Hand-over note after the visit to a bucket-truck builder

They fit out trucks for several power utilities, and their customers want linemen off live 10 kV distribution lines. They need a single-arm live-line robot with two tools and a transport stand: one tool strips the conductor, the other joins a branch lead to it. It is worked from the ground, and nobody may touch a tool during the job.

- Volume: 60 a year.
- Conductors: 11.6 to 22.4 mm. The branch lead is 17 mm and lies 44 mm beside the conductor. Their connector has a 60 x 44 mm head and a 17 mm nut that shears at 14 N m.
- Load: 10 kg at the arm's tool face, counting everything hung there, at 1,150 mm from the base axis.
- Insulation between live tool and arm, dry weather only: 12 kV system, 75 kV impulse, 42 kV for one minute, at least 120 mm through air and 240 mm over surfaces. The truck's boom insulates from earth.
- Bucket: it must fix to the lip without drilling. The lip is 770 x 840 mm outside and up to 15 mm thick; the wall lies 22 to 28 mm inside it.
- Energy: 3.5 hours at 500 W average, with no supply from the truck.
- Mass: 140 kg at most, stand included. The stand must pass a 1,100 mm gap with its wheels turned any way.
- No loose leads along the arm. If radio or power fails, it must stop and hold.
- The truck builder has tools and a test bench of its own, so the arm needs a tool face to ISO 9409-1-50-4-M6 and a foot with four M8 on a 170 mm circle.

Cost aim: 40,000 euros for parts and bought units. We are a machining and robot-assembly shop. Our tumbler takes plates up to 300 mm long, and we have no hand-finishing station. Money for tooling must be earned back on 60 robots a year.

# The design

**Where the 12 kV stops**

The insulation comes first, because it decides how the tools get power. An insulating forearm looks attractive, but the wires to the wrist joints would bridge it. The barrier therefore has to sit after the last joint, with no wire across it. Each tool then carries its own 24 V battery, a radio board and a safe-stop receiver.

A plain rod would need 240 mm of length for the surface path. I make the body 93 long and fold the path over two sheds, four ribs and a bell that covers the tool flange. The rod's extra 147 mm would cost the wrist 10 x 9.81 x 0.147 = 14 N m of its 40. The body is G10 laminate with a silicone skin, and all its screw holes are blind.

From changer to bell edge the surface path is 105 along the axis, 52 on the sheds, 73 on the ribs and 13 on the bell, so 243. Another 24 round the bell's rim makes 267.

**Six joints, three sizes**

The links are 612 and 572 long. With the tool face pointing outward, the reach is 612 + 572 + 92 = 1,276. The forearm's plane lies 128 from the upper arm's, so the forearm can fold back 160° beside it.

One joint size throughout would save part numbers. But a large joint weighs about 7 kg against 2 for a small one, and three of them at the wrist would add roughly 15 x 9.81 x 1.2 = 177 N m at the shoulder. I take three sizes of one design, each with a 100:1 strain wave set, a frameless 48 V motor and a crossed roller bearing. At 75% efficiency the motors' 3.6, 1.6 and 0.55 N m give 270, 120 and about 40 N m. The peaks of 430, 200 and 56 stay within the gears' 433, 204 and 82.

- Shoulder: at 1,150 the load asks 10 x 9.81 x 1.15 = 113 N m. The arm's own weight adds about 130 by estimate, so some 243 against 270.
- Elbow: 68 N m from the load at 0.69 m and about 40 from forearm and wrists, against 120. With the tool straight out the load's centre can lie at 0.95 m, which makes 133.
- Base: no gravity load on a level bucket. For roughly 30 kg m², 270 N m gives 9 rad/s², which reaches 120°/s in a quarter of a second.
- Wrists: 40 N m holds 10 kg at 0.41 m. The tool's plate stands 156 beyond the flange, so, with the wrist's own weight counted, its centre of gravity may lie about 130 further out. The last joint's 56 N m peak also stays under the changer's 60.

The upper arm is a 110 x 3 tube in 6061. At 430 N m it sees 430,000 / 26,300 = 16 MPa, and three times that beside a dowel hole is still only about 50.

Each motor shaft has a brake: a sprung pin drops into a star wheel when power goes. The star sits between friction washers, so a pin that drops at speed doesn't break the gear. In the large joint it slips at 320 N x 0.35 x 0.0138 m x 2 faces = 3.1 N m, or 310 at the output before losses. That lies above the rated torque and below the gear's peak.

Two 2.5 mm² cores and a bus pair run inside, from drive board to drive board, down a 12 mm bore in every joint but the last. A single cable leaves the foot for the controller.

**Sitting on a bucket lip**

I hang the electronics case under the deck, inside the bucket. On top it would take the room of the arm, the battery and the connector holder. The deck is 12 mm 6061 plate. Eight pockets, 7 deep, take off about 4.5 kg.

Seven clamps hold it. Each has a hook that swings under the lip and an M8 screw that draws it up. On a 15 mm lip, 13 mm of thread is still engaged. The front has only one, and a 430 N m shoulder peak over 0.84 m pulls about 510 N on it, even if the deck weighed nothing.

A 48 V, 40 Ah pack lies under the deck cover. On the stop button or loss of radio, a safety relay has the arm brake with its motors and cuts the supply 0.6 s later.

The stand is bolted from 30 mm slotted profile, which needs no welding fixture. Eight screws from below free the deck with all covers on.

**Two tools**

The stripper has to get round a conductor that has no free end, so its ring gear is slotted 26 wide. One driving wheel would lose the ring at the slot. Two idlers touch it 39.5 apart, so one always drives. The motor's 4.5 N m becomes 4.5 x 64 / 24 = 12 at the ring. A friction-held cam plate shuts the jaws and the blade when the ring starts, and opens them when it turns back, which saves a motor on the ring.

A vice with two vee rollers centres the cable and lets the tool run along it. For 11.6 mm the roller centres must close to 11.2 from the axis, and they can reach 11.0.

The connecting tool holds the connector's head in a 61 x 45 pocket. The nut's torque therefore closes inside the tool and never reaches the arm. The runner gives 12 N m continuously and 18 at peak, so the nut shears on peak torque. Its socket is sprung over 9 mm, to find the hexagon.

**What sixty a year pays for**

The cost aim decides the processes. Only the joint covers and caps get moulds, since each robot has two or three alike. Their payback on 60 robots a year must still be worked out from quotes. The deck cover is vacuum-formed over a simple tool, and the other shaped covers are printed in nylon. Joint housings are cast in sand, where patterns are cheap, and only their seats and faces are machined. Most flat pieces are laser-cut, round ones turned and blocks milled.

Plates up to 300 long go through the tumbler. The deck plate, the holder plate and the case's panels, floor and shelf have their edges broken on the router. The bent fan hood and the open ends of the stand's rails would need a hand brush, and the shop has no station for that. So the hood's flat blank goes over the router too, before it is bent, and plastic caps are pressed into the rails' open ends. They are 3 thick and stay within the casters' width. The case posts' feet are sawn ends too, and so are the stand posts' heads once the deck is off. Both must still get such caps, the heads only while the deck is away; these are not drawn yet.

**Building and servicing it**

The motor and its bearings enter each housing first, then the gear and output from the front, then brake, encoders and board from the cap end. The insulator is screwed to its flange on the bench. Once it is on the wrist, the six radial screws go in through notches, which are then potted. The joints' covers are bonded, so no metal screw pierces them. A cap comes off with two polyamide screws under a taped strap and opens the drive board.

**Check against the brief**

- Conductors, lead and connector: met by slots of 26, jaws for 11.6 to 22.4, a vee for the 17 lead at 44 and a pocket of 61 x 45. I have drawn the connector with slots of 18, though, so thicker conductors need a type with wider slots and the same head. The ring jaws are set by hand to the conductor before the lift.
- 10 kg at 1,150 mm: met by estimate at the shoulder with the load's centre at that radius, at about 243 of 270 N m. At full stretch the shoulder is close to its rating. With the tool pointing straight out, the elbow passes its rating, and at full stretch the shoulder too, but not their peaks. That pose is for short moves, whose length must be worked out from the motors' heating.
- Reach: met, 1,276 against 1,150.
- Surface path: met, 267 against 240, and still 257 if bond and potting count for nothing.
- Air path: met, 131 as drawn, while the flange cover's bond is sound. An insulator of 83 would give 121, and that 1 mm in hand is no more than a printed cover and its bond may vary. With the bond gone it would give about 119, and with the potting gone too about 112, both a miss. So the body has 10 more between its sheds, which leaves 112 + 10 = 122 even with both gone. That is only 2 in hand, so bond and potting still need inspection. The tool necks are 21 long instead of 31 to make up for it. The tool's plate thus stays 156 beyond the flange, and the wrist is spared 10 x 9.81 x 0.01 = 1 N m. A limit in the controller must still be set to keep the tool's body at least 120 from every joint and link of the arm, since the folded elbow can bring it beside the upper arm too.
- 12, 75 and 42 kV: to be tested, including puncture of the bell. I claim nothing for rain or fog.
- Bucket lip: met, as the hooks reach 19 under it and the wall starts at 22. The aluminium pedestal insulates nothing; the boom does that.
- 3.5 hours: met with a fresh pack, 1,920 Wh / 500 W = 3.8 h. Below 1,750 Wh, by age or cold, it misses, so a larger pack or a replacement limit is needed.
- Mass: met by estimate, 121 kg of 140; to be weighed.
- 1,100 mm gap: met by the bare stand. The base is 886 over its rail caps, and turned casters with their pedals reach about 950. As drawn, the arm's tool makes it about 1,200, a miss, so a tighter transport pose must be found.
- No loose leads on the arm: met. The joints have no hard stops, though, so the wires rely on the controller's limits. These need a turn count that outlasts a power cut, or hard stops.
- Stop and hold: provided by relay and brakes; to be tested.
- Tool changes without hands: provided by changer and forks; to be tested.
- Work from the ground: radio, camera and scanner are drawn, but the operator's station isn't in the model yet and must be added.
- ISO tool face and foot pattern: met. The truck builder's own tools fit the face once the insulator is off, if they have a hole for its dowel. For live work they then need their own insulator.
- 40,000 euros: not costed; parts and units must be priced before release. The shared joint design, the few moulds and the profile stand serve it.

design.py (build123d, millimetres) builds the pieces and their assembly, and ends with product, the parts list, where each made piece names the folder of its shop programs. Part 1 of 5:

FILE: design.py
"""Single-arm live-line robot for 10 kV distribution lines, with two tools, on its transport stand."""

import math
from collections import defaultdict
from dataclasses import dataclass

from build123d import *


# ---------------------------------------------------------------- shop standards
CLEAR = {3: 3.4, 4: 4.5, 5: 5.5, 6: 6.6, 8: 9}  # ISO 273 clearance holes
PITCH = {3: 0.5, 4: 0.7, 5: 0.8, 6: 1, 6.35: 0.706, 8: 1.25, 10: 1.25, 12: 1, 16: 1.5, 22: 1}  # 6.35: the SMA thread 1/4-36
SHEET, THICK_SHEET, THIN_PLATE, PLATE, THICK_PLATE = 1.9, 3.04, 4.76, 6.35, 7.94
SLIP, EASY, TIGHT, BOND = 0.06, 0.1, 0.02, 0.05  # on the diameter: pilot's play, spigot's play, press fit, glue line
PILOT, NIP = 0.02, 0.2  # play of the pilots that centre a gear, fine-turned to H6/h5; how far a bearing stands proud for its press ring
WASHERS = {4: (4.3, 9, 0.8), 5: (5.3, 15, 1.2)}  # ISO 7089; M5 to ISO 7093

# ---------------------------------------------------------------- arm
BASE_X, BASE_Z = 275, 755
SHOULDER_HEIGHT, SHOULDER_OFFSET, UPPER_ARM, ELBOW_OFFSET, FOREARM, WRIST_STEP, FLANGE_STEP = 127, 176, 612, 128, 572, 116, 92
POSE = {"base": 31, "shoulder": 22.5, "elbow": 90, "wrist 1": -58, "wrist 2": -90, "wrist 3": 185}
ELBOW_RANGE, RATIO = 160, 100
JOINT_GAP, COVER_WALL, COVER_DRAFT = 2, 2.5, 0.6
COVER_BAND, COVER_LAP, CAP_LAP, SEALANT = 3, 2.8, 6, 0.15  # the bands on the housing, the half-laps of the seams and the silicone in them
COVER_BLEND, SKIRT_LEAD_IN = COVER_WALL / 2, 1.2  # the radius between barrel and neck, and the chamfer by which a wrist's skirt clears it
GLIDE_RING, GAP_FOAM, FOAM_SQUEEZE = 1, 1.5, 0.5  # thicknesses
CAP_THIN_SIDE, CAP_EDGE, CAP_LIP, CAP_DRAFT = 9, 6, 7, 0.75
CAP_RIB, CAP_BOSS, CAP_WELL, CAP_ROOT = 1.4, 9, 6.2, 0.7
STRAP_WIDTH, STRAP_THICK, ELBOW_COLLAR, NECK_OVAL = 30, 1.5, 10, (73, 53, 21, 11)


@dataclass(frozen=True)
class Joint:
    """One size of joint. Its axis is z, with the output below and the cap above; its branch runs along x."""

    name: str
    cover: float  # diameters of barrel and branch, over the cover and over the housing
    cover_neck: float
    barrel: float
    neck: float
    room: float  # cored room round the motor
    front: float  # from the branch's axis to the output face and the cap's edge
    top: float
    dome: float  # rise of the cap's middle
    branch: float  # from the joint's axis to the branch's face and the cables' drop
    drop: float
    slant: float  # of the cap's seam
    skirt: tuple  # where the cover laps over the next one: bore, length
    spigot: tuple  # diameter, depth, screw, count
    bearing: tuple  # crossed rollers: bore, outside, width
    press_ring: tuple  # thickness, screw, count
    gear_room: float
    spline: tuple  # circular spline: outside, width, bolt circle, screw, count
    cup: tuple  # flexspline: outside, length
    boss: tuple  # its boss: bore, outside, thickness, bolt circle, screw, count
    motor: tuple  # stator's outside, its bore, rotor's bore, length
    can: tuple  # motor housing: outside, flange's diameter, its thickness, bolt circle, screw
    leads: tuple  # the motor's three cores: diameter, radius of their slot
    ledge: tuple  # the housing's ledge between gear and motor: thickness, bore
    torque: tuple  # N m: rated, from the motor at 75% efficiency; peak, within what the gear set repeats

    @property
    def seat(self):
        return self.press_ring[0] - self.front

    @property
    def shoulder(self):
        return self.seat + self.bearing[2]

    @property
    def hub(self):
        return self.shoulder - 5

    @property
    def cup_floor(self):
        return self.shoulder + 2

    @property
    def mesh(self):
        return self.cup_floor + self.cup[1]

    @property
    def front_bearing(self):
        return self.mesh + SHAFT_SEAL[2]

    @property
    def shelf(self):
        return self.mesh + self.ledge[0]

    @property
    def stator(self):
        start = self.shelf + PLATE_COLLAR + 2
        return start, start + self.motor[3]

    @property
    def window(self):
        return self.spline[0] / 2 + 4

    @property
    def rear(self):
        return self.stator[1] + MOTOR_BEARING[2] + 2

    @property
    def rear_bearing(self):
        return self.rear - 1 - PRELOAD_SPRING[2] - MOTOR_BEARING[2]

    @property
    def rim(self):
        return self.rear + CAP_SEAT - RIM_DROP


LARGE = Joint("Large", cover=160, cover_neck=150, barrel=150, neck=138, room=138, front=87, top=86, dome=11, branch=87, drop=59, slant=19, skirt=(151, 5.5),
              spigot=(120, 13, 5, 8), bearing=(90, 130, 16), press_ring=(6, 4, 8), gear_room=124, spline=(110, 14, 100, 5, 16), cup=(83, 39),
              boss=(26, 55, 5, 40, 8, 8), motor=(85, 56, 40, 48), can=(90, 109, 4, 100, 4), leads=(2.7, 38), ledge=(12, 80), torque=(270, 430))
MEDIUM = Joint("Medium", cover=124, cover_neck=116, barrel=116, neck=106, room=106, front=63, top=73, dome=7, branch=70, drop=47, slant=19, skirt=(120.6, 3.2),
               spigot=(92, 12, 5, 8), bearing=(70, 100, 13), press_ring=(5, 3, 8), gear_room=96, spline=(85, 10, 75, 4, 16), cup=(64, 31),
               boss=(20, 42, 4, 30, 6, 8), motor=(76, 50, 36, 29), can=(82, 97, 3, 90, 3), leads=(2.2, 33), ledge=(9, 64), torque=(120, 200))
SMALL = Joint("Small", cover=102, cover_neck=94, barrel=94, neck=86, room=84, front=60, top=66, dome=4, branch=54, drop=35, slant=23, skirt=(95, 2.5),
              spigot=(72, 9, 4, 6), bearing=(50, 80, 13), press_ring=(5, 3, 6), gear_room=76, spline=(70, 8, 62, 3, 12), cup=(52, 25),
              boss=(16, 34, 3, 24, 5, 8), motor=(50, 38, 30, 20), can=(55, 70, 3, 63, 3), leads=(1.5, 22.5), ledge=(9, 46), torque=(40, 56))

JOINT_SCREWS = {"Large": dict(cup="Cap screw M8x25", spline="Cap screw M5x25", motor="Cap screw M4x10", ring="Cap screw M4x10", branch="Countersunk screw M5x16"),
                "Medium": dict(cup="Cap screw M6x20", spline="Cap screw M4x18", motor="Cap screw M3x8", ring="Cap screw M3x8", branch="Countersunk screw M5x16"),
                "Small": dict(cup="Cap screw M5x20", spline="Cap screw M3x16", motor="Cap screw M3x8", ring="Cap screw M3x8", branch="Countersunk screw M4x16")}
SPLINE_SEAT, PLATE_COLLAR, SPOT_FACE, LEAD_SLOT, LEAD_SLOT_OVERRUN = 4, 2, 2.5, (17, 5.6), 0.3  # the slot passes the motor's plug
MOTOR_BEARING, TUBE_BEARING, SHAFT_SEAL, PRELOAD_SPRING = (25, 37, 7), (15, 21, 4), (25, 32, 4), (32, 36.6, 0.6)  # 6805, 6702, a lip seal and a wave spring
SHAFT_END, SHAFT_BORE, TUBE_BORE, TUBE_END = 24, 19, 12, 14
JOURNAL, TUBE_D = MOTOR_BEARING[0] + 0.01, TUBE_BEARING[0] + 0.01  # k5
# Heights above the motor housing's rear face, and radii, alike in all joints
STAR_Z, SHAFT_TOP, STAR_TIP, STAR_ROOT, STAR_BORE, STAR_GAPS, STAR_GAP = 3, 11, 18.5, 15.2, 25.2, 6, 13
RETAINER, SLIP_SPRING, FRICTION_WASHER = (23.9, 29, 1.2), (25.4, 30, 1.6), (25.2, 30, 0.8)  # the retainers' grooves are to DIN 471
WASHER_LEVELS = STAR_Z - FRICTION_WASHER[2], STAR_Z + THICK_SHEET
RETAINER_LEVELS = WASHER_LEVELS[0] - SLIP_SPRING[2] - RETAINER[2], WASHER_LEVELS[1] + FRICTION_WASHER[2]
SHAFT_FLATS, FLATS_Z = 23, WASHER_LEVELS[0] - 0.5  # across the two flats that drive the friction washers, and where they begin
PIN_D, PIN_HEIGHT, PIN_STROKE, PIN_COLLAR, SOLENOID = 5, 5, 3.8, (22.7, 23.7), (28, 41)
SOLENOID_SCREWS, SOLENOID_LUG = [(22.5, -8), (22.5, 8)], 3
BRAKE_ANGLE, LEAD_ANGLE, PLUG_ANGLE, PLUG_RADIUS, PLUG_HEIGHT = 135, 225, 45, 29, 9.5
MOTOR_PLUG_RADIUS, BRAKE_PLUG_AT, BRAKE_LEAD_ANGLE, LOW_PLUG = 27, (30, 17), 180, 6
STANDOFF, STANDOFF_CIRCLE, BOARD, CABLE_PLATE, RIM_DROP = 14, 46, 1.6, 1.5, 8
POWER_PIN, LINK_PINS, BUS_PIN, MOTOR_PINS = 1.6, (-5, -0.6), 4.4, (-4.2, 0, 4.2)
# From joint to joint: two cores of 2.5 mm2 and the bus pair, each with its lane, its pin, its diameter and its colour; their rise above the plugs
WIRES, WIRE_ARCH = [(-2.9, LINK_PINS[0], 2.7, "red"), (0, LINK_PINS[1], 2.7, "black"), (2.9, BUS_PIN, 2.5, "grey")], 8.6
BOARD_D, BOARD_HOLE = 80, 18
BOARD_NOTCHES = [(0, 30, 16), (BRAKE_LEAD_ANGLE, 37, 5), (LEAD_ANGLE, 37, 8)]  # angle, radius, width
READ_HEAD, ENCODER_D, ENCODER_GAP, MOTOR_RING, ENCODER_HUB = (16, 2.5), 36, 0.5, 2.5, (22, 10, 7.5)  # the hub: diameter, length, height of its set screw
BOARD_TOP = STANDOFF + BOARD
OUTPUT_RING_Z = BOARD_TOP + READ_HEAD[1] + ENCODER_GAP
CAP_SEAT = BOARD_TOP + STANDOFF + CABLE_PLATE
WINDOW = (26, 12)  # cable window from the barrel into the branch: diameter, height
ELBOW_ROOM = [(84, -47), (104, -43, 3), (104, 55, 3), (32, 56)]  # cored room of the elbow housing: diameter, z

UPPER_TUBE, FORE_TUBE, TUBE_WALL, TUBE_FLANGE, TUBE_PLUG, SLEEVE_WALL = 110, 88, 3, 10, 35, 2.5
UPPER_SLEEVE, FORE_SLEEVE = 116, 94
SHOULDER_CUFF, FORE_CUFF = 35, 18
UPPER_SPAN, FORE_SPAN = UPPER_ARM - LARGE.branch - MEDIUM.branch, FOREARM - MEDIUM.branch - SMALL.branch
UPPER_STRIP, FORE_STRIP = UPPER_SPAN - SHOULDER_CUFF - ELBOW_COLLAR - 1, FORE_SPAN - FORE_CUFF - 1
FOOT_D, FOOT_CIRCLE, FOOT_FLANGE, FOOT_COVER, SOCKET_HEIGHT = 190, 170, 10, 197, 17.5
FOOT_HEIGHT = SHOULDER_HEIGHT - LARGE.front - JOINT_GAP
FLANGE_D, FLANGE_CIRCLE, FLANGE_RECESS, FLANGE_NOSE = 63, 50, 31.5, 17  # ISO 9409-1-50-4-M6; the nose's length
FLANGE_LENGTH = FLANGE_STEP - SMALL.front - JOINT_GAP
FLANGE_FLOOR = SMALL.spigot[1] - FLANGE_LENGTH
INSULATOR_D, INSULATOR, SHED_D, SHED_THICK, SHEDS, FLANGE_COVER_END = 70, 93, 96, 4, (47, 71), 16
RIB_ROOT, RIB_D, RIB_THICK, RIB_PITCH, RIBS = 72, 90, 2, 7, 4  # the insulator's creepage ribs inside the flange cover
BELL_D, BELL_TOP, BELL_PLAY, WEEP_D = 98.7, FLANGE_COVER_END - RIBS * RIB_PITCH, 0.5, 3  # its bell over the tool flange, and the cover's drains
INSULATOR_CIRCLE, INSULATOR_HEADS, INSULATOR_TAPPED = 46, 8.5, 17  # its screws from inside the flange, how deep their heads are sunk, and its blind holes
WELL_WIDTH, WELL_TOP, WELL_ANGLES = 11, -19.5, [360 * (k + 0.5) / SMALL.spigot[3] for k in range(SMALL.spigot[3])]  # notches in the bell's rim that pass the flange's radial screws
CHANGER_D, MASTER, COUPLING, COUPLING_LIP, COUPLING_GROOVE, COUPLING_CIRCLE, CHANGER_PIN = 74, 10, 32, 6, (56, 9), 40, (28, 18)
INDEX_PIN, INDEX_CIRCLE = (5, 5), 62  # the two pins that clock the changer and carry its torque
NECK_D, NECK, NECK_FLANGE, NECK_CIRCLE = 52, 21, (115, 6), 96

# ---------------------------------------------------------------- stand, case and deck
STAND, FRAME = 30, 20  # slotted profiles: 30 x 30 slot 8, 20 x 20 slot 6
SLOTS = {STAND: dict(mouth=8.2, lip=2.2, width=16.5, wall=5, depth=9, floor=8.5, core=6.8, thread=8, nut=6),
         FRAME: dict(mouth=6.2, lip=1.8, width=11, wall=3.3, depth=6.1, floor=5.4, core=4.2, thread=5, nut=4)}
CASTER_HEIGHT, WHEEL_D, WHEEL_WIDTH, TRAIL, CASTER_HOLES, CASTER_PLATE = 128, 100, 30, 32, (80, 60), 4
POST_X, POST_Y, POST = 325, (-360, 380), 505
BASE_WIDTH, SIDE_RAIL_X, TOP_RAIL_X, TOP_RAIL = 880, (345, 425), 365, 800
RAIL_CAP = (3, 8)  # on the rails' open ends: thickness, length of the plug
BRACKET, SILL_BRACKET, CASTER_ANGLES = (30, 20, 3, 6), (20, 16, 3, 4), (80, 100, 90, 15)  # brackets: leg, width, wall, screw
RAIL_Z = CASTER_HEIGHT + STAND / 2
DECK_Z, DECK_THICK = CASTER_HEIGHT + STAND + POST, 12
DECK_TOP = DECK_Z + DECK_THICK
COVER_Z = DECK_TOP + WASHERS[4][2]  # the cover stands on spacers, with its rim clear of the plate

CASE_X, CASE_Y, CASE_HEIGHT = (-255, 190), (-140, 260), 425
CASE_Z = DECK_Z - CASE_HEIGHT
CASE_MIDDLE = sum(CASE_Y) / 2
CASE_RAILS, PANEL_SCREWS = (30, 212), (70, 380)  # above the case's foot
HOOD_SLANT, HOOD_DEPTH, HOOD_HEIGHT, HOOD_DROP, HOOD_BEND = 2.5, 58, 438, 18, 2.5
CABLE_POST, DUCT_SCREWS, TERMINAL_SCREWS = (310, -110), (60, 360), (70, 370)
FAN_AT, FAN_HOLES = (0, 310), 105
TIE_SCREWS, SHELF_HOLE_D, DECK_HOLE_D = (100, 160), 70, 60
GLANDS = [(0, 160), (70, 330)]  # in the side panel: y, height
SHELF_HOLE, DECK_HOLE, TRAY_SCREWS = (0, 110), (0, 175), (-90, 210)
# Bought units: length, width, height, and their places on the floor and the shelf
UNITS = {"Arm controller": (400, 168, 150), "Converter 24 V": (160, 98, 38), "Converter 12 V": (100, 70, 36), "Contactor": (56, 46, 60),
         "Computer": (180, 130, 60), "Network switch": (100, 70, 30), "Radio receiver": (100, 64, 34), "Temperature controller": (72, 48, 48),
         "Safety relay": (76, 45, 56)}
ON_FLOOR = [("Arm controller", -33, -35), ("Converter 24 V", -150, 185), ("Converter 12 V", 0, 200), ("Contactor", 110, 205), ("Contactor", 110, 120)]
ON_SHELF = [("Computer", -140, -50), ("Computer", 60, -50), ("Network switch", -180, 75), ("Radio receiver", -180, 190),
            ("Temperature controller", -80, 150), ("Safety relay", 120, 70)]
POWER_BOARD, POWER_BOARD_AT, BOARD_MARGIN = (110, 80), (110, 180), 5
POWER_PORTS = {"battery": (-42, 0), "arm": (42, 0), "24 V": (-15, 32), "12 V": (15, 32), "charger": (15, -32)}

DECK_HALF, DECK_FRONT, DECK_REAR, DECK_EAR = 358, -440, 400, 385
DOME_TAB, DOME_AT, DOME_FOOT = (-70, 160, -505), (45, -447), (108, 18)
LEDGE, TRAY, RIDGE, DECK_WALL, DECK_DRAFT = 23, 75, 104, 3, 3  # heights above the plate
TRAY_HALF, TRAY_FRONT, TRAY_REAR, RIDGE_FOOT, BAY = 344, -388, 386, 185, (158, -118, 272)
COVER_SCREWS = [(-45, -482), (135, -482), (-300, -416), (300, -416), (366, -168), (-366, 250)]
DECK_POCKETS = [(-165, -35, -380, -165), (-15, 100, -380, -165), (-165, -35, -125, 135), (-15, 100, -125, 135), (145, 295, -335, -165),
                (215, 340, 125, 335), (-235, -60, 165, 370), (-340, -275, -150, 335)]
BATTERY, BATTERY_AT, BATTERY_HOLES = (350, 460, 66), (-40, -100), (310, 420)
DECK_POST, HOLDER_POSTS, SCANNER_POSTS = (40, 107), [(-290, -190), (-245, 60)], [(19, 330), (85, 330)]
SCANNER_AT, SCANNER_BASE, SCANNER_SCREWS = (52, 330), 36, [(-22, 45), (22, 45)]
ANTENNA_AT, EYE_BOLT_AT, BUCKET_STOP_AT = (285, 330), (316, 0), (106, -456)
STOP_X, SWITCH_X, AERIAL_X, CONTROLS_Z = -250, -150, 150, 62  # in the deck cover's rear wall
FORK_X, FORK_SEAT, FORK_TIP, FORK_ROOT, FORK_WIDTH, FORK_THICK, FORK_RECESS = (-285, 0, 285), -570, -620, -392, 110, 8, 4
FORK_SCREWS = [(-38, -420), (38, -420), (0, -405)]
FORK_CHEEK, FORK_DETENT = (37.3, 20, 11), 3.2  # the cheeks: inner face, length, height; height of their ball plungers
# The bucket's lip is 770 x 840 outside and up to 15 thick, and its wall lies 22 to 28 inside that
CLAMPS = [(197, DECK_FRONT, -90), *[(side * DECK_EAR, y, 90 - 90 * side) for side in (1, -1) for y in (-102, 295)], (197, DECK_REAR, 90), (-197, DECK_REAR, 90)]
CLAMP_WIDTH, CLAMP_BACK, CLAMP_PAD, CLAMP_TOP, CLAMP_SEAT = 55, 22, 28, 14, -24
CLAMP_SCREWS = [(y, -DECK_THICK / 2) for y in (-18, 18)]
HOOK_BORE, HOOK_SHANK, HOOK_TOE = 14, 31, (30, 20, 8)  # the toe: reach, width, thickness
HOLDER_X, HOLDER_WIDTH, LEAD_REST = -330, 56, 70
# Outlines (y, z) of the clamp holder's blocks, and the y of each one's pair of screws
HOLDER_BLOCKS = {"Front upright": ([(-275, 0), (-251, 0), (-251, 118), (-262, 118), (-275, 84)], -263),
                 "Connector seat": ([(-225, 0), (-168, 0), (-168, 68), (-174, 68), (-174, 62, 3.3), (-250, 62), (-250, 50)], -200),
                 "Lead rest": ([(-150, 0), (-45, 0), (-45, LEAD_REST), (-165, LEAD_REST), (-165, 22)], -100),
                 "Rear upright": ([(-25, 0), (62, 0), (62, 62, 3.3), (74, 62), (74, 84), (62, 84, 3.3), (62, 110), (45, 135), (-25, 135)], 20)}
CATCH_SCREWS, VEE_SCREWS, CONNECTOR_AT = [(-16, 66), (16, 66)], [(0, -138), (0, -62)], (-214, 62)
CONNECTOR, CONNECTOR_PEGS = 72, (-16, 16)

# ---------------------------------------------------------------- tools: x across, y along the conductor, z away from the changer
BACK, TOOL_HALF, HOOD_WALL, WIRE_SLOT = 6, 75, 2.2, 26
TOOL_BOARD, BATTERY_SHOE = (92, 56), 7
TOOL_PORTS = {"battery": (39, 11), "button": (39, 0), "stop": (27, -9), "changer": (27, 22.5), "antenna": (-31, 0),
              1: (-18, 22.5), 2: (4, 22.5), 3: (-18, -22.5), 4: (4, -22.5)}  # 1 to 4: motors
RECEIVER, RECEIVER_SCREWS, SMA, SMA_HOLE = (64, 36, 20), [(-25, 4), (25, -4)], 6.35, 6.5
OUTLET, BATTERY_HOLE, CHANGER_LEAD = 20, 14, 9.5  # holes that pass their leads' plugs
CHANGER_WAY = [(x, 0, BACK - PLATE - NECK - 9) for x in (CHANGER_PIN[0] / 2, 0)]  # of the release solenoid's lead into the neck
WORM_HOLES, SMALL_WORM_HOLES, ROUND_HOLES = [(x, y) for x in (-34, 12) for y in (-17, 17)], [(-24, -9), (9, 9)], [(0, -13), (0, 13)]
CASING, CASING_DEPTH, CASING_BLOCK = (-168, 76), 90, (-164, -42, -45, 55, 172)
CHEEK_Y, CHEEK_ROOT, CHEEK_SCREWS, MAIN_WIRE, BOLT_X, NEST_Z = 63, 28, (40, 64), (76, 145), 54, 54
NEST_BORE, NEST_PLATE_SCREWS, NEST_SCREWS, NOSE_SCREWS = 36, (40, 80), [(26, -28), (82, 28)], [(82, 26), (99, 32)]
WIRE_FORK_SCREWS, FEED_SCREWS, CARRIAGE_SCREWS = [(58, 110), (99, 110), (99, 92)], [(102, 50), (102, 70)], [(117, 53), (117, 77)]
SOCKET_FLATS, SOCKET_HEXAGON = 17.2, (16, 25)  # for a nut of 17 across flats, ISO 691
SOCKET_D, SOCKET_HUB, SOCKET_COLLAR, SOCKET_TRAVEL, SOCKET_SPRING = 26, 12, (33, 3), 9, (31.5, 1.8)  # the spring: outside, wire
RUNNER_SHAFT, NEST_POCKET, NEST_LEAD_IN = SOCKET_TRAVEL + SOCKET_HUB, (61, 45, 7), 1.5
WORM_SHAFT, KEY, KEYWAY, SHAFT_HOLE = 12, 4, 7.8, 17  # DIN 6885 key 4 x 4; the keyway's floor from the axis
SLIDING_KEYWAY = KEY + SLIP  # DIN 6885 sliding fit, D10
NEST_FLOOR, NEST_TOP, PLUNGER_Z, WIRE_PITCH = 60, 70, 52, 44
LATCH_AT, LATCH_SCREWS, LATCH_HUB, LATCH_MOTOR, VICE_MOTOR = (118, 98, 134), (115, 131), 26, 86, 76
ARM_Y, GRIP_PIVOT, GRIP_SCREWS, JAW_THICK, JAW_PLAY, FEED_TRAVEL = -100, (12, 105), [(51, 99), (51, 113)], 12, 0.3, 110
LEAD_D, LEAD_AT, VEE = 17, (MAIN_WIRE[0] - WIRE_PITCH, MAIN_WIRE[1]), 120  # the branch lead; the angle of all vees
CASING_SCREWS = [(x, y) for x in (-161, 5) for y in (-68, 68)]
CASING_BOARD, CASING_BUTTON, CASING_BATTERY, CASING_OUTLET = (-106, -34), (-23, 76), [(-135, 135), (-71, 135)], (-84, -25)
CASING_ANTENNAS, CASING_RECEIVER, CHEEK_EYE = [(-152, -25), (-108, -25)], (-122, 58), (54, 74)
STRIPPER_HALF, STRIPPER_DEPTH, STRIPPER_NOSE, STRIP_WIRE = 150, 58, (100, 88), (-25, 205)
MODULE, RING_TEETH, IDLER_TEETH, PINION_TEETH, IDLER_ANGLE, GEAR_WIDTH, BACKLASH = 1.5, 64, 20, 24, 24.3, 12, 0.1
RING_HUB, GEAR_CHEEK, GEAR_ROOM, IDLER_PIN = 64, 8, 12.4, 8
CABLE_D, CUTTER_TRAVEL, CUTTER_SCREWS = 22.4, 6.3, [(20, -6.5), (29, -6.5)]  # set for the largest conductor
BLADE_ANGLE, BLADE_TIP, BLADE_SCREWS = 35, 8.7, [(22, 8.5), (30, 8.5)]
LEVER_PIVOT, LEVER_OPENING, FOLLOWER, FOLLOWER_D = (10, -24), 12, (38, -20), 5  # the follower: radius and angle when shut
CAM_D, CAM_TRAVEL, SHOE_POSTS, DRAG_SPRING = 110, 25, [(-36, -52), (36, -52)], (9, 1.2)  # the spring: outside, wire
CAM_Y = GEAR_ROOM / 2 + GEAR_CHEEK + THICK_SHEET
RING_FACE, PIVOT_SCREW, SHOE_SCREW = CAM_Y + THICK_SHEET + 0.2, 8, 20  # the last two: lengths of the screws' shoulders
LEVER_PLAY = 0.2  # of a cutter lever under the head of its pivot screw
LEVER_THICK = PIVOT_SCREW - LEVER_PLAY
GEAR_CHEEK_SCREWS, SPACER_SCREWS = (-50, 0), [(-50, 85), (0, 85)]
HOME_SENSOR = (12, 30)  # thread and length of a flush proximity switch M12 x 1 to IEC 60947-5-2
HOME_AT, HOME_RECESS = (44, 215), 0.3  # its radius and angle about the ring's axis, and how far its face lies inside the cheek
VICE_Y, VICE_WIDTH, VICE_TOP, VICE_SCREW, VICE_ENDS, VICE_TRAVEL = 120, 36, 153, 175, (-93, 18), 13
VICE_JAW, JAW_LEVELS, JAW_FACE, JAW_SCREWS = 22, (163, 196), 23, [(x, VICE_SCREW + z) for x in (-6.5, 6.5) for z in (-6, 6)]
VICE_RODS, VICE_THREADS, ROLLER = [(186, -11), (186, 11)], {1: 10, -1: 8}, (9, 16)  # threads by side, the left one left-handed; the roller: waist, height
VICE_PLATE_SCREWS = [(VICE_TOP + 4.5, y) for y in (-13.5, 13.5)]
JAW_RELIEF = 2  # the chamfer by which a vice jaw clears the thickest conductor
VICE_POST_SCREWS, VICE_FOOT_SCREWS, GUIDE_SCREWS, GUIDE_Y = (-38, -24), (-68, -8), [(-40, 157), (-10, 157)], -132
GUIDE_FOOT_SCREWS = (-42, -25, -8)
STRIPPER_SCREWS = [(x, y) for x in (-68, 68) for y in (-143, 143)]
STRIPPER_BOARD, STRIPPER_BUTTON, STRIPPER_BATTERY, STRIPPER_OUTLETS = (0, -88), (88, 42), [(5, 122), (40, 122)], [(55, -34), (55, 60)]
STRIPPER_ANTENNAS, STRIPPER_RECEIVER, HOME_OUTLET = [(-55, -95), (-55, 86)], (-25, 50), (-55, -50)

CUT = Mode.SUBTRACT
HERE = Location()
WAYS = {"+X": (1, 0, 0), "-X": (-1, 0, 0), "+Y": (0, 1, 0), "-Y": (0, -1, 0), "+Z": (0, 0, 1), "-Z": (0, 0, -1)}
ALONG_X = Rot(0, 90, 0)
HOLES = []  # the hole table: seat, diameter, depth, counterbore, countersink


# ================================================================ patterns and features
def polar(radius, angle):
    return radius * math.cos(math.radians(angle)), radius * math.sin(math.radians(angle))


def circle(d, count, start=0):
    return [polar(d / 2, start + 360 * k / count) for k in range(count)]


def corners(length, width, x=0, y=0):
    return [(x + i * length / 2, y + j * width / 2) for i in (-1, 1) for j in (-1, 1)]


def shifted(points, x, y):
    return [(x + a, y + b) for a, b in points]


def on(face, level, points=((0, 0),)):
    """Seats on the face that looks that way; a seat's z points out of the work."""
    axis = "XYZ".index(face[1])
    return [Plane((*p[:axis], level, *p[axis:]), x_dir=(0, 1, 0) if axis == 0 else (1, 0, 0), z_dir=WAYS[face]).location for p in points]


def around(d, z, count, start=None):
    """Seats spaced evenly round a cylinder."""
    start = 180 / count if start is None else start
    return [Rot(0, 0, start + 360 * k / count) * Pos(d / 2, 0, z) * ALONG_X for k in range(count)]


def sunk(seats, depth):
    return [seat * Pos(0, 0, -depth) for seat in seats]


def outline(points, radius=0):
    """A sketch through (x, y) or (x, y, corner radius)."""
    area = sum(a[0] * b[1] - a[1] * b[0] for a, b in zip(points, [*points[1:], points[0]]))
    with BuildSketch() as sketch:
        Polygon(*[p[:2] for p in (points if area > 0 else points[::-1])], align=None)
        for x, y, r, *_ in [(*p, radius) for p in points]:
            if r:
                fillet(sketch.vertices().sort_by_distance((x, y, 0))[0], r)
    return sketch.sketch


def slab(points, z0, z1, radius=0, mode=Mode.ADD, plane=Plane.XY):
    extrude(plane.offset(z0) * outline(points, radius), z1 - z0, dir=plane.z_dir, mode=mode)


def block(x0, x1, y0, y1, z0, z1, radius=0, mode=Mode.ADD, plane=Plane.XY):
    slab([(x0, y0), (x1, y0), (x1, y1), (x0, y1)], z0, z1, radius, mode, plane)


def disc(d, z0, z1, mode=Mode.ADD, plane=Plane.XY, at=((0, 0),)):
    with BuildSketch(plane.offset(z0)) as sketch:
        with Locations(*at):
            Circle(d / 2)
    extrude(sketch.sketch, z1 - z0, dir=plane.z_dir, mode=mode)


def hexagon(flats, z0, z1, mode=Mode.ADD):
    with BuildSketch(Plane.XY.offset(z0)) as sketch:
        RegularPolygon(flats / 2, 6, major_radius=False)
    extrude(sketch.sketch, z1 - z0, dir=(0, 0, 1), mode=mode)


def slot_sketch(length, width):
    with BuildSketch() as sketch:
        SlotOverall(length, width)
    return sketch.sketch


def slots(length, width, at, z0, z1, angle=0, plane=Plane.XY):
    with BuildSketch(plane.offset(z0)) as sketch:
        with Locations(*at):
            SlotOverall(length, width, rotation=angle)
    extrude(sketch.sketch, z1 - z0, dir=plane.z_dir, mode=CUT)


def turned(points, lead=0.3, mode=Mode.ADD, place=HERE):
    """Revolves a profile of (diameter, z) or (diameter, z, corner radius); square outside corners get a lead-in chamfer."""
    rim = [Vector(p[0] / 2, p[1]) for p in points]
    sense = math.copysign(1, sum(a.cross(b).Z for a, b in zip(rim, rim[1:] + rim[:1])))
    profile = []
    for given, a, b, c in zip(points, rim[-1:] + rim, rim, rim[1:] + rim[:1]):
        into, out = (b - a).normalized(), (c - b).normalized()
        size = min(lead, 0.6 * (b - a).length, 0.6 * (c - b).length)
        if size and b.X and len(given) == 2 and sense * into.cross(out).Z > 0.999:
            profile += [(p.X, p.Y) for p in (b - into * size, b + out * size)]
        else:
            profile.append((b.X, b.Y, *given[2:]))
    revolve(place * Plane.XZ.location * outline(profile), Axis.Z.located(place), mode=mode)


def ring(bore, outside, z0, z1, lead=0.3):
    turned([(bore, z0), (outside, z0), (outside, z1), (bore, z1)], lead)


def holes(d, seats, depth, counterbore=None, countersink=0):
    """Holes at the seats; counterbore is (diameter, depth), countersink its diameter at 90 degrees."""
    HOLES.extend((seat, d, depth, counterbore, countersink) for seat in seats)
    mouth = [(d, 0)]
    if counterbore:
        mouth = [(counterbore[0], 0), (counterbore[0], -counterbore[1]), (d, -counterbore[1])]
    if countersink:
        mouth = [(countersink, 0), (d, (d - countersink) / 2)]
    with BuildPart(mode=Mode.PRIVATE) as drill:
        turned([(0, 0), *mouth, (d, -depth), (0, -depth)], 0)
    with Locations(*seats):
        add(drill.part, mode=CUT)


def countersunk(thread, seats, depth):
    holes(CLEAR[thread], seats, depth, countersink=2.24 * thread)  # ISO 10642


def gear_sketch(teeth):
    """Involute teeth at 20 degrees, one of them on the x axis."""
    pitch = MODULE * teeth / 2
    base, root, tip = pitch * math.cos(math.radians(20)), pitch - 1.25 * MODULE, pitch + MODULE
    involute = lambda r: math.sqrt((r / base) ** 2 - 1) - math.acos(base / r)
    half = lambda r: math.degrees((math.pi * MODULE / 2 - BACKLASH) / (2 * pitch) + involute(pitch) - involute(max(r, base)))
    radii = [max(base, root) + (tip - max(base, root)) * k / 4 for k in range(5)]
    with BuildSketch() as sketch:
        with BuildLine():
            for k in range(teeth):
                a, step = 360 * k / teeth, 360 / teeth
                for side in (-1, 1):
                    Spline(*[polar(r, a + side * half(r)) for r in radii])
                    if root < base:
                        Line(polar(root, a + side * half(root)), polar(base, a + side * half(root)))
                ThreePointArc(polar(tip, a - half(tip)), polar(tip, a), polar(tip, a + half(tip)))
                ThreePointArc(polar(root, a + half(root)), polar(root, a + step / 2), polar(root, a + step - half(root)))
        make_face()
    return sketch.sketch


# ================================================================ standard parts
def make_cap_screw(d, length):
    head, key = {3: (5.5, 2.5), 4: (7, 3), 5: (8.5, 4), 6: (10, 5), 8: (13, 6)}[d]
    with BuildPart() as part:
        turned([(0, -length), (d, -length), (d, 0), (head, 0, 0), (head, d), (0, d)])
        hexagon(key, 0.45 * d, d, CUT)
    return part.part


def make_button_screw(d, length):
    head, key = {3: (5.7, 2), 4: (7.6, 2.5), 5: (9.5, 3), 6: (10.5, 4)}[d]
    with BuildPart() as part:
        turned([(0, -length), (d, -length), (d, 0), (head, 0, 0), (0.9 * head, 0.22 * d), (0.8 * d, 0.55 * d), (0, 0.55 * d)])
        hexagon(key, 0.2 * d, d, CUT)
    return part.part


def make_countersunk_screw(d, length):
    with BuildPart() as part:
        turned([(0, -length), (d, -length), (d, -0.62 * d), (2.24 * d, 0), (0, 0)])
        hexagon({3: 2, 4: 2.5, 5: 3, 6: 4, 8: 5}[d], -0.44 * d, 0, CUT)
    return part.part


def make_set_screw(d, length):
    with BuildPart() as part:
        ring(0, d, -length, 0)
        hexagon(d / 2, -d / 2, 0, CUT)
    return part.part


def make_tapping_screw(d, length):
    with BuildPart() as part:
        turned([(0, -length), (0.7, -length), (d, 0.8 * d - length), (d, 0), (6.6, 0), (6.6, 1.7), (4.5, 2.9), (0, 2.9)], 0)
        hexagon(2.5, 1.4, 2.9, CUT)
    return part.part


def make_ring(bore, outside, width, lead=0.3):
    """A bearing ring, seal, encoder ring or dowel, standing on z = 0."""
    with BuildPart() as part:
        ring(bore, outside, 0, width, lead)
    return part.part


def make_standoff(thread, flats, length):
    with BuildPart() as part:
        hexagon(flats, 0, length)
        disc(thread, -2 * thread, 0)
        holes(thread, on("+Z", length), min(2.5 * thread, length - 1.2))
    return part.part


def make_slot_nut(size):
    s = SLOTS[size]
    half = [(s["mouth"] / 2 - 0.2, -0.5), (s["mouth"] / 2 - 0.2, -s["lip"]), (size / 4, -s["lip"]), (size / 4, -s["wall"]), (size / 6, -size / 4)]
    with BuildPart() as part:
        slab(half + [(-y, z) for y, z in half[::-1]], -size / 4, size / 4, plane=Plane.YZ)
        holes(s["nut"], [HERE], size)
    return part.part


def make_nut(thread, flats, height):
    with BuildPart() as part:
        hexagon(flats, 0, height)
        holes(thread, on("+Z", height), height)
    return part.part


def make_cable_gland():
    with BuildPart() as part:
        hexagon(20, 0, 5)
        turned([(0, -8), (16, -8), (16, 5), (19, 5), (19, 20, 4), (0, 20)])
        holes(8.2, on("+Z", 20), 28)
    return part.part


def make_grommet(bore, hole, wall):
    with BuildPart() as part:
        turned([(bore, 2), (hole + 4, 2), (hole + 4, 0, 0), (hole, 0), (hole, -wall), (hole + 2, -wall), (hole, -wall - 2), (bore, -wall - 2)])
    return part.part


# ================================================================ joints
def branch_seats(s):
    """The radial screws that hold a spigot in the branch."""
    return [ALONG_X * seat for seat in around(s.neck, s.branch - 1.3 * s.spigot[2], s.spigot[3])]


def socket_seats(s, d, face, way):
    """The same screws round a socket on the z axis, whose mouth is at face and which runs that way from it."""
    return around(d, face + way * 1.3 * s.spigot[2], s.spigot[3])


def spline_bolts(s):
    return circle(s.spline[2], s.spline[4], 45 + 180 / s.spline[4])


def motor_bolts(s):
    return circle(s.can[3], 4, 45)


def ring_bolts(s):
    return circle(s.bearing[1] + 2 * s.press_ring[1], s.press_ring[2], 180 / s.press_ring[2])


def cup_bolts(s):
    return circle(s.boss[3], s.boss[5])


def tee(s, low, high):
    """Barrel and branch, blended where they meet."""
    with BuildPart() as part:
        disc(s.barrel, low, high, plane=Plane.XY.rotated((0, 0, 180)))
        disc(s.neck, 0, s.branch, plane=Plane.YZ)
        fillet(part.edges().filter_by(GeomType.BSPLINE), 2)
    return part.part


def motor_room(s):
    return [(s.can[1] + 1, s.shelf + SPOT_FACE), (s.room, s.shelf + SPOT_FACE + 0.5, 3), (s.room, s.rim)]


def cut_branch_socket(s):
    d, depth, screw, _ = s.spigot
    turned([(0, s.branch - depth), (d, s.branch - depth), (d, s.branch - 0.5), (d + 1, s.branch), (0, s.branch)], 0, CUT, ALONG_X)
    countersunk(screw, branch_seats(s), (s.neck - d) / 2 + 1)


def branch_hollow(s):
    with BuildPart() as part:
        disc(s.spigot[0] - 6, 0, s.branch + 10, plane=Plane.YZ)
        disc(s.barrel - 1, s.seat, s.rim, CUT, Plane.XY.rotated((0, 0, 180)))
        fillet(part.edges().filter_by(GeomType.BSPLINE), 2)
    return part.part


def make_joint_housing(s):
    """The seats of roller bearing, circular spline and motor are bored in one chucking."""
    outside, face, spline, bore, mouth = s.bearing[1] - TIGHT, s.seat + NIP, s.spline[0] + PILOT, s.ledge[1], s.mesh - SPLINE_SEAT
    with BuildPart() as part:
        add(tee(s, face, s.rim))
        turned([(0, face), (outside + 1, face), (outside, face + 0.5), (outside, s.shoulder), (s.gear_room, s.shoulder), (s.gear_room, mouth), (spline + 1, mouth),
                (spline, mouth + 0.5), (spline, s.mesh), (bore, s.mesh), (bore, s.shelf - 0.5), (bore + 1, s.shelf), (s.can[1] + 1, s.shelf), *motor_room(s), (0, s.rim)], 0, CUT)
        add(branch_hollow(s), mode=CUT)
        cut_branch_socket(s)
        disc(WINDOW[0], s.window, s.branch, CUT, Plane.YZ, [(0, WINDOW[1])])
        holes(s.spline[3], on("-Z", s.mesh, spline_bolts(s)), s.ledge[0])
        holes(s.can[4], on("+Z", s.shelf, motor_bolts(s)), 2 * s.can[4] + 1)
        holes(s.press_ring[1], on("-Z", face, ring_bolts(s)), 3 * s.press_ring[1])
    return part.part


def make_elbow_housing():
    s = MEDIUM
    d, depth, screw, _ = s.spigot
    top = s.rim
    with BuildPart() as part:
        add(tee(s, -s.front, top))
        turned([(0, -s.front), (d + 1, -s.front), (d, 0.5 - s.front), (d, depth - s.front), (d - 8, depth - s.front), *ELBOW_ROOM, (32, top), (0, top)], 0, CUT)
        disc(d - 10, 0, s.branch, CUT, Plane.YZ)
        cut_branch_socket(s)
        countersunk(screw, socket_seats(s, s.barrel, -s.front, 1), 13)
        holes(3, on("+Z", top, circle(STANDOFF_CIRCLE, 2)), 8)
    return part.part


def make_motor_housing(s):
    """The rear bearing slides in its seat, against a wave spring. The floor is relieved over a rotor that is wider than that seat."""
    bore, seat, step, end = s.motor[0] + BOND, MOTOR_BEARING[1] + PILOT, s.motor[1] + 1, s.stator[1]
    (body, flange, thick, _, screw), recess = s.can, s.motor[0] + 2
    relief = [(seat, end + 1), (step, end + 1), (step, end)] if s.motor[1] - 1 > seat else [(seat, end)]
    with BuildPart() as part:
        turned([(bore, s.shelf + PLATE_COLLAR), (recess, s.shelf + PLATE_COLLAR), (recess, s.shelf), (flange, s.shelf), (flange, s.shelf + thick), (body, s.shelf + thick),
                (body, s.rear), (33, s.rear, 0), (33, s.rear - 1, 0), (seat, s.rear - 1), *relief, (bore, end)])
        holes(CLEAR[screw], on("-Z", s.shelf, motor_bolts(s)), thick)
        holes(3, on("+Z", s.rear, circle(STANDOFF_CIRCLE, 4)), s.rear - end)
        holes(3, [Rot(0, 0, BRAKE_ANGLE) * seat for seat in on("+Z", s.rear, SOLENOID_SCREWS)], s.rear - end)
        slots(*LEAD_SLOT, [polar(s.leads[1], LEAD_ANGLE)], end - LEAD_SLOT_OVERRUN, s.rear, LEAD_ANGLE + 90)
    return part.part


def make_bearing_plate(s):
    pilot, collar, seat, top = s.ledge[1] - 2 * PILOT, s.motor[0] + 2 - PILOT, MOTOR_BEARING[1] + PILOT, s.shelf + PLATE_COLLAR
    with BuildPart() as part:
        turned([(SHAFT_SEAL[1], s.mesh), (pilot, s.mesh), (pilot, s.shelf), (collar, s.shelf), (collar, top), (seat, top), (seat, s.front_bearing),
                (SHAFT_SEAL[1], s.front_bearing)])
    return part.part


def make_motor_shaft(s):
    """The clutch spring presses each retainer against the outer wall of its groove."""
    (start, end), (floor, _, width) = s.stator, RETAINER
    nose, tail, tight, rotor = s.mesh - s.spline[1], s.rear + SHAFT_TOP, SHAFT_END + 2 * TIGHT, s.motor[2]
    collar, seat = s.front_bearing + MOTOR_BEARING[2], TUBE_BEARING[1] + PILOT
    grooves = [p for z in (s.rear + RETAINER_LEVELS[0], s.rear + RETAINER_LEVELS[1] - EASY)
               for p in ((JOURNAL, z, 0), (floor, z), (floor, z + width + EASY), (JOURNAL, z + width + EASY, 0))]
    with BuildPart() as part:
        turned([(SHAFT_BORE, nose, 0), (tight, nose), (tight, s.mesh - 1), (JOURNAL, s.mesh - 1), (JOURNAL, collar), (28, collar), (28, start + 1),
                (rotor - BOND, start + 1), (rotor - BOND, end - 2), (rotor + 3, end - 2), (rotor + 3, end - 0.5), (28, end - 0.5), (28, s.rear_bearing),
                (JOURNAL, s.rear_bearing), *grooves, (JOURNAL, tail), (seat, tail), (seat, tail - TUBE_BEARING[2]), (SHAFT_BORE, tail - TUBE_BEARING[2])])
        for side in (-1, 1):
            block(side * SHAFT_FLATS / 2, side * JOURNAL, -JOURNAL / 2, JOURNAL / 2, s.rear + FLATS_Z, tail, mode=CUT)
    return part.part


def make_output_flange(s):
    d, depth, screw, _ = s.spigot
    mouth, bore, web = -s.front - JOINT_GAP, s.bearing[0] + TIGHT, -s.front - 1
    with BuildPart() as part:
        turned([(d - 14, mouth - depth), (d - EASY, mouth - depth), (d - EASY, s.seat - 0.5), (bore + 10, s.seat - 0.5), (bore + 10, s.seat, 0), (bore, s.seat),
                (bore, s.hub), (TUBE_END, s.hub), (TUBE_END, web), (d - 14, web)])
        holes(s.boss[4], on("+Z", s.hub, cup_bolts(s)), s.hub - web)
        holes(screw, socket_seats(s, d, mouth, -1), 8)
    return part.part


def make_inner_press_ring(s):
    bore, pilot, face = s.bearing[0], s.boss[1] + PILOT, s.hub + NIP
    with BuildPart() as part:
        turned([(16, face), (bore - PILOT, face), (bore - PILOT, s.shoulder), (bore + 10, s.shoulder), (bore + 10, s.cup_floor + 1),
                (pilot, s.cup_floor + 1), (pilot, s.cup_floor), (16, s.cup_floor)])
        holes(CLEAR[s.boss[4]], on("+Z", s.cup_floor, cup_bolts(s)), s.cup_floor - face)
    return part.part


def make_outer_press_ring(s):
    thick, screw, _ = s.press_ring
    with BuildPart() as part:
        ring(s.spigot[0] + 2, s.barrel, -s.front, s.seat)
        holes(CLEAR[screw], on("-Z", -s.front, ring_bolts(s)), thick, counterbore=(2 * screw, screw + 0.2))
    return part.part


def make_central_tube(s):
    """The shoulder at its upper end sets the output encoder's gap."""
    shoulder, tight, seat = s.rear + OUTPUT_RING_Z, TUBE_END + 2 * TIGHT, TUBE_END - 2 * PILOT
    top = shoulder + ENCODER_HUB[1]
    with BuildPart() as part:
        turned([(TUBE_BORE, -s.front - 1), (tight, -s.front - 1), (tight, s.hub), (TUBE_D, s.hub, 0), (TUBE_D, shoulder, 0), (seat, shoulder), (seat, top), (TUBE_BORE, top)])
    return part.part


def encoder_screw_seats():
    return around(ENCODER_HUB[0], ENCODER_HUB[2], 1, 110)


def make_output_encoder_ring():
    hub, length, _ = ENCODER_HUB
    with BuildPart() as part:
        turned([(TUBE_END, 0), (ENCODER_D, 0), (ENCODER_D, 3), (hub, 3), (hub, length), (TUBE_END, length)])
        holes(3, encoder_screw_seats(), 5)
    return part.part


def make_glide_ring(s):
    with BuildPart() as part:
        ring(s.spigot[0] + 0.6, s.skirt[0] - 0.4, 0, GLIDE_RING, 0)
    return part.part


def make_gap_seal(s):
    with BuildPart() as part:
        ring(s.spigot[0] + 2, s.skirt[0], JOINT_GAP - GAP_FOAM, JOINT_GAP, 0)  # drawn free: squeezed by a third, it presses the glide ring on the next link and its cover
    return part.part


def make_cap_gasket(s):
    with BuildPart() as part:
        ring(s.room + 1, s.barrel - 1, 0, GAP_FOAM, 0)  # drawn free: the cap squeezes it by a third on the housing's rim
    return part.part


def make_roller_ring(s, inner):
    bore, outside, width = s.bearing
    race, back = (bore + outside) / 2 - 0.1 * inner, bore if inner else outside
    with BuildPart() as part:
        turned([(back, 0), (race, 0), (race, width / 2 - 4), (race - 8, width / 2, 0), (race, width / 2 + 4), (race, width), (back, width)], 0.5)
    return part.part


def make_ball_ring(inner):
    """The balls are drawn as a ridge on the outer ring, which runs in the inner ring's groove"""
    bore, outside, width = MOTOR_BEARING
    race, back = bore + 4 - 0.1 * inner, bore if inner else outside
    with BuildPart() as part:
        turned([(back, 0), (race, 0), (race, width / 2 - 1), (race - 2, width / 2, 0), (race, width / 2 + 1), (race, width), (back, width)])
    return part.part


def make_circular_spline(s):
    with BuildPart() as part:
        ring(s.cup[0] + 0.1, s.spline[0], s.mesh - s.spline[1], s.mesh)
        holes(CLEAR[s.spline[3]], on("+Z", s.mesh, spline_bolts(s)), s.spline[1])
    return part.part

def make_flexspline(s):
    bore, boss, thick = s.boss[:3]
    d, floor, rim = s.cup[0], s.cup_floor + thick, s.mesh - 0.5
    with BuildPart() as part:
        turned([(bore, s.cup_floor), (boss, s.cup_floor), (boss, floor - 0.8), (d, floor - 0.8), (d, rim, 0), (d - 1.6, rim, 0), (d - 1.6, floor), (bore, floor)])
        holes(CLEAR[s.boss[4]], on("+Z", floor, cup_bolts(s)), thick)
    return part.part


def make_wave_generator(s):
    d, low, high = s.cup[0] - 1.7, s.mesh - s.spline[1], s.mesh - 1
    with BuildPart() as part:
        turned([(SHAFT_END, low), (32, low), (32, low + 2), (0.75 * d, low + 2), (0.75 * d, low), (d, low), (d, high), (SHAFT_END, high)])
    return part.part


def make_stator(s):
    with BuildPart() as part:
        ring(s.motor[1], s.motor[0], *s.stator)
    return part.part


def make_rotor(s):
    with BuildPart() as part:
        ring(s.motor[2], s.motor[1] - 1, s.stator[0] + 2, s.stator[1] - 2)
    return part.part


def make_brake_star():
    """It turns with the shaft by friction alone, and slips before the pin or the gear is overloaded."""
    with BuildPart() as part:
        ring(STAR_BORE, 2 * STAR_TIP, 0, THICK_SHEET, 0)
        for k in range(STAR_GAPS):
            block(STAR_ROOT, STAR_TIP + 5, -STAR_GAP / 2, STAR_GAP / 2, 0, THICK_SHEET, 0.5, CUT, Plane(Rot(0, 0, 360 * k / STAR_GAPS)))
    return part.part


def make_friction_washer():
    """The flats in its bore make it turn with the shaft, so that only its lining slips."""
    (bore, outside, thick), flat = FRICTION_WASHER, (SHAFT_FLATS + EASY) / 2
    with BuildPart() as part:
        ring(bore, outside, 0, thick, 0)
        for side in (-1, 1):
            block(side * flat, side * (bore + 1) / 2, -bore / 4, bore / 4, 0, thick)
    return part.part


def make_brake_pin():
    tip, tail = STAR_ROOT + PIN_STROKE, SOLENOID[1] - 1
    with BuildPart() as part:
        turned([(0, tip), (PIN_D, tip), (PIN_D, PIN_COLLAR[0]), (8, PIN_COLLAR[0], 0), (8, PIN_COLLAR[1], 0), (PIN_D, PIN_COLLAR[1]), (PIN_D, tail), (0, tail)])
    return part.part


def make_brake_spring():
    with BuildPart() as part:
        ring(6.1, 7, 0, SOLENOID[0] - PIN_COLLAR[1], 0)
    return part.part


def make_solenoid():
    with BuildPart() as part:
        block(*SOLENOID, -6, 6, 0, 2 * PIN_HEIGHT, 1)
        for side in (-1, 1):
            block(STAR_TIP + 1, SOLENOID[0] + 6, side * 4.5, side * 11, 0, SOLENOID_LUG, 1)
        holes(PIN_D + 0.1, on("-X", SOLENOID[0], [(0, PIN_HEIGHT)]), SOLENOID[1] - SOLENOID[0] - 1)
        holes(CLEAR[3], on("+Z", SOLENOID_LUG, SOLENOID_SCREWS), SOLENOID_LUG)
    return part.part


def make_drive_board():
    with BuildPart() as part:
        ring(BOARD_HOLE, BOARD_D, 0, BOARD, 0)
        for angle, radius, width in BOARD_NOTCHES:
            block(radius, BOARD_D, -width / 2, width / 2, 0, BOARD, 2, CUT, Plane(Rot(0, 0, angle)))
        holes(3.2, on("+Z", BOARD, circle(STANDOFF_CIRCLE, 4)), BOARD)
        holes(POWER_PIN, [Rot(0, 0, side * PLUG_ANGLE) * Pos(PLUG_RADIUS, y, BOARD) for side in (-1, 1) for y in LINK_PINS], BOARD)
        holes(POWER_PIN, on("+Z", BOARD, [polar(MOTOR_PLUG_RADIUS + x, LEAD_ANGLE) for x in MOTOR_PINS]), BOARD)
    return part.part


def make_read_head():
    with BuildPart() as part:
        block(-2.5, 2.5, -4, 4, 0, READ_HEAD[1])
    return part.part


def make_plug(length, width, height):
    """A keyed plug in its socket: one corner is cut off."""
    x, y = length / 2, width / 2
    with BuildPart() as part:
        slab([(-x, -y), (x, -y), (x, y - 1.5), (x - 1.5, y), (-x, y)], 0, 0.6 * height)
        slab([(0.5 - x, 0.5 - y), (x - 0.5, 0.5 - y), (x - 0.5, y - 1.8), (x - 1.8, y - 0.5), (0.5 - x, y - 0.5)], 0, height)
    return part.part


def make_cable_plate():
    reach = STANDOFF_CIRCLE / 2 + 4.5
    with BuildPart() as part:
        disc(32, 0, CABLE_PLATE)
        block(-reach, reach, -4.5, 4.5, 0, CABLE_PLATE, 4)
        block(-4.5, 4.5, -reach, reach, 0, CABLE_PLATE, 4)
        holes(15, on("+Z", CABLE_PLATE), CABLE_PLATE)
        holes(CLEAR[3], on("+Z", CABLE_PLATE, circle(STANDOFF_CIRCLE, 4) + circle(24, 4, 45)), CABLE_PLATE)
    return part.part


# ================================================================ links
def tube_pin_seats(tube):
    """Three dowels clock each end in its tube, so that the joints' axes are parallel, and back up the glue"""
    return around(tube, TUBE_FLANGE + TUBE_PLUG / 2, 3, 0)


def far_end(span):
    return Pos(0, 0, span) * Rot(180, 0, 0)


def make_tube_end(s, tube):
    """From a branch's socket into a link tube."""
    d, depth, screw, _ = s.spigot
    plug, flange, top = tube - 2 * TUBE_WALL - 0.3, max(tube, d + 6), TUBE_FLANGE + TUBE_PLUG
    bores = [(tube - 16, top)] + ([(tube - 16, 5), (d - 20, 5)] if tube - 16 != d - 20 else [])
    with BuildPart() as part:
        turned([(d - 20, -depth), (d - EASY, -depth), (d - EASY, 0.5), (flange, 0.5), (flange, TUBE_FLANGE), (plug, TUBE_FLANGE), (plug, top), *bores], 0.5)
        holes(screw, socket_seats(s, d, 0, -1), 11)
        holes(6 - TIGHT, sunk(tube_pin_seats(tube), TUBE_WALL), 6)
    return part.part


def make_link_tube(d, span):
    with BuildPart() as part:
        ring(d - 2 * TUBE_WALL, d, TUBE_FLANGE, span - TUBE_FLANGE, 0)
        holes(6 + PILOT, [end * seat for end in (HERE, far_end(span)) for seat in tube_pin_seats(d)], TUBE_WALL + 1)
    return part.part


def make_sleeve(d, span):
    with BuildPart() as part:
        ring(d - 2 * SLEEVE_WALL, d, TUBE_FLANGE, span, 0)
    return part.part


def make_seam_strip(d, length):
    with BuildPart() as part:
        ring(d + 0.1, d + 4, 0, length, 0)
        block(0, d, -STRAP_WIDTH / 2, STRAP_WIDTH / 2, 0, length, mode=Mode.INTERSECT)
    return part.part


def make_shoulder_cuff():
    wide, bore = LARGE.cover_neck, UPPER_SLEEVE + 0.3
    with BuildPart() as part:
        turned([(wide - 6, 0), (wide, 0), (wide, 16, 5), (bore + 6, 26, 4), (bore + 6, SHOULDER_CUFF, 1.5), (bore, SHOULDER_CUFF), (bore, 24), (wide - 6, 14)], 0)
    return part.part


def make_elbow_collar():
    d = UPPER_SLEEVE + 0.3
    with BuildPart() as part:
        turned([(d, 0), (d + 4, 0, 1), (d + 4, ELBOW_COLLAR, 1), (d, ELBOW_COLLAR)], 0)
    return part.part


def make_forearm_cuff():
    wide, bore = MEDIUM.cover_neck, FORE_SLEEVE + 0.3
    with BuildPart() as part:
        ring(wide - 2, wide + 2 * STRAP_THICK, 0, FORE_CUFF - 6, 0)
        block(-wide, wide, -STRAP_WIDTH / 2, STRAP_WIDTH / 2, 0, FORE_CUFF, mode=Mode.INTERSECT)
        turned([(wide - 6, 0), (wide, 0), (wide, FORE_CUFF - 2, 4), (bore + 6, FORE_CUFF), (bore, FORE_CUFF), (bore, TUBE_FLANGE + 0.5), (wide - 6, TUBE_FLANGE + 0.5)], 0)
    return part.part


def foot_cover_seats():
    return around(LARGE.neck, SOCKET_HEIGHT + 1, 2, 90)


def make_foot():
    d, depth, screw, _ = LARGE.spigot
    floor = FOOT_HEIGHT - depth
    with BuildPart() as part:
        turned([(110, 0), (FOOT_D, 0), (FOOT_D, FOOT_FLANGE), (LARGE.neck, FOOT_FLANGE), (LARGE.neck, FOOT_HEIGHT), (d, FOOT_HEIGHT), (d, floor), (110, floor)], 0.5)
        holes(CLEAR[8], on("+Z", FOOT_FLANGE, foot_bolts()), FOOT_FLANGE)
        holes(8.03, on("+Z", FOOT_FLANGE, foot_dowels()), FOOT_FLANGE)
        countersunk(screw, socket_seats(LARGE, LARGE.neck, FOOT_HEIGHT, -1), 10)
        holes(12, around(LARGE.neck, SOCKET_HEIGHT, 1, 0), 15)
        holes(4, foot_cover_seats(), 10)
    return part.part


def make_foot_cover(side):
    """Its collar laps round the skirt of the base's cover."""
    inside, top, y, collar, low = FOOT_COVER - 2 * COVER_WALL, FOOT_HEIGHT + 0.5, LARGE.neck / 2, LARGE.cover + 1, FOOT_HEIGHT - LARGE.skirt[1]
    screw = [(0, SOCKET_HEIGHT + 1)]
    with BuildPart() as part:
        turned([(inside, 0), (FOOT_COVER, 0), (FOOT_COVER, top, 5), (collar, top), (collar, low), (collar + 4, low), (collar + 4, top - COVER_WALL),
                (inside, top - COVER_WALL, 2)], 0)
        disc(13, -inside / 2 - 1, -y, plane=Plane.XZ, at=screw)
        holes(CLEAR[4], on("+Y", FOOT_COVER / 2, screw), FOOT_COVER / 2 - y, counterbore=(8.5, FOOT_COVER / 2 - y - 2))
        holes(17, around(FOOT_COVER, SOCKET_HEIGHT, 1, 0), 5)
        split(bisect_by=Plane.XZ.offset(-0.1), keep=Keep.BOTTOM)
        if side < 0:
            mirror(about=Plane.XZ, mode=Mode.REPLACE)
    return part.part


def make_base_socket():
    with BuildPart() as part:
        turned([(0, -12), (12, -12), (12, 0), (14.5, 0), (14.5, 30.5), (0, 30.5)])
    return part.part


def make_base_plug():
    with BuildPart() as part:
        turned([(0, 30.5), (29, 30.5), (29, 44), (23, 44), (23, 50), (27, 50), (27, 66), (20, 66), (14, 82), (0, 82)], 1)
    return part.part


def insulator_screws():
    return circle(INSULATOR_CIRCLE, 4, 22.5)


def flange_seats():
    return socket_seats(SMALL, SMALL.neck, -FLANGE_LENGTH, 1)


def make_tool_flange():
    """z = 0 is the face to ISO 9409-1-50-4-M6. The insulator is screwed on from behind; the four threads take other tools when it is off."""
    d, _, screw, _ = SMALL.spigot
    with BuildPart() as part:
        turned([(d, -FLANGE_LENGTH), (SMALL.neck, -FLANGE_LENGTH), (SMALL.neck, -FLANGE_NOSE), (FLANGE_D, -FLANGE_NOSE), (FLANGE_D, 0), (FLANGE_RECESS, 0),
                (FLANGE_RECESS, FLANGE_FLOOR), (d, FLANGE_FLOOR)], 0.4)
        holes(6, on("+Z", 0, circle(FLANGE_CIRCLE, 4, 45)), 12)
        holes(5.98, on("+Z", 0, circle(FLANGE_CIRCLE, 1)), 8)
        holes(CLEAR[6], on("-Z", FLANGE_FLOOR, insulator_screws()), -FLANGE_FLOOR, counterbore=(11, INSULATOR_HEADS))
        countersunk(screw, flange_seats(), 8)
    return part.part


def make_flange_cover():
    """Bonded on the insulator's bell. It shelters the ribs and stands clear of them, and two weep holes drain it when the tool points up."""
    start, inside, socket = SMALL.skirt[1] + 0.5 - FLANGE_LENGTH, SMALL.cover - 2 * COVER_WALL, BELL_D + 2 * SEALANT
    with BuildPart() as part:
        turned([(socket, start), (SMALL.cover, start, 0), (SMALL.cover, FLANGE_COVER_END, 2), (inside, FLANGE_COVER_END, 0), (inside, BELL_TOP, 0), (socket, BELL_TOP)], 0.5)
        holes(WEEP_D, around(SMALL.cover, BELL_TOP + 1, 2, 0), COVER_WALL + 1)
    return part.part
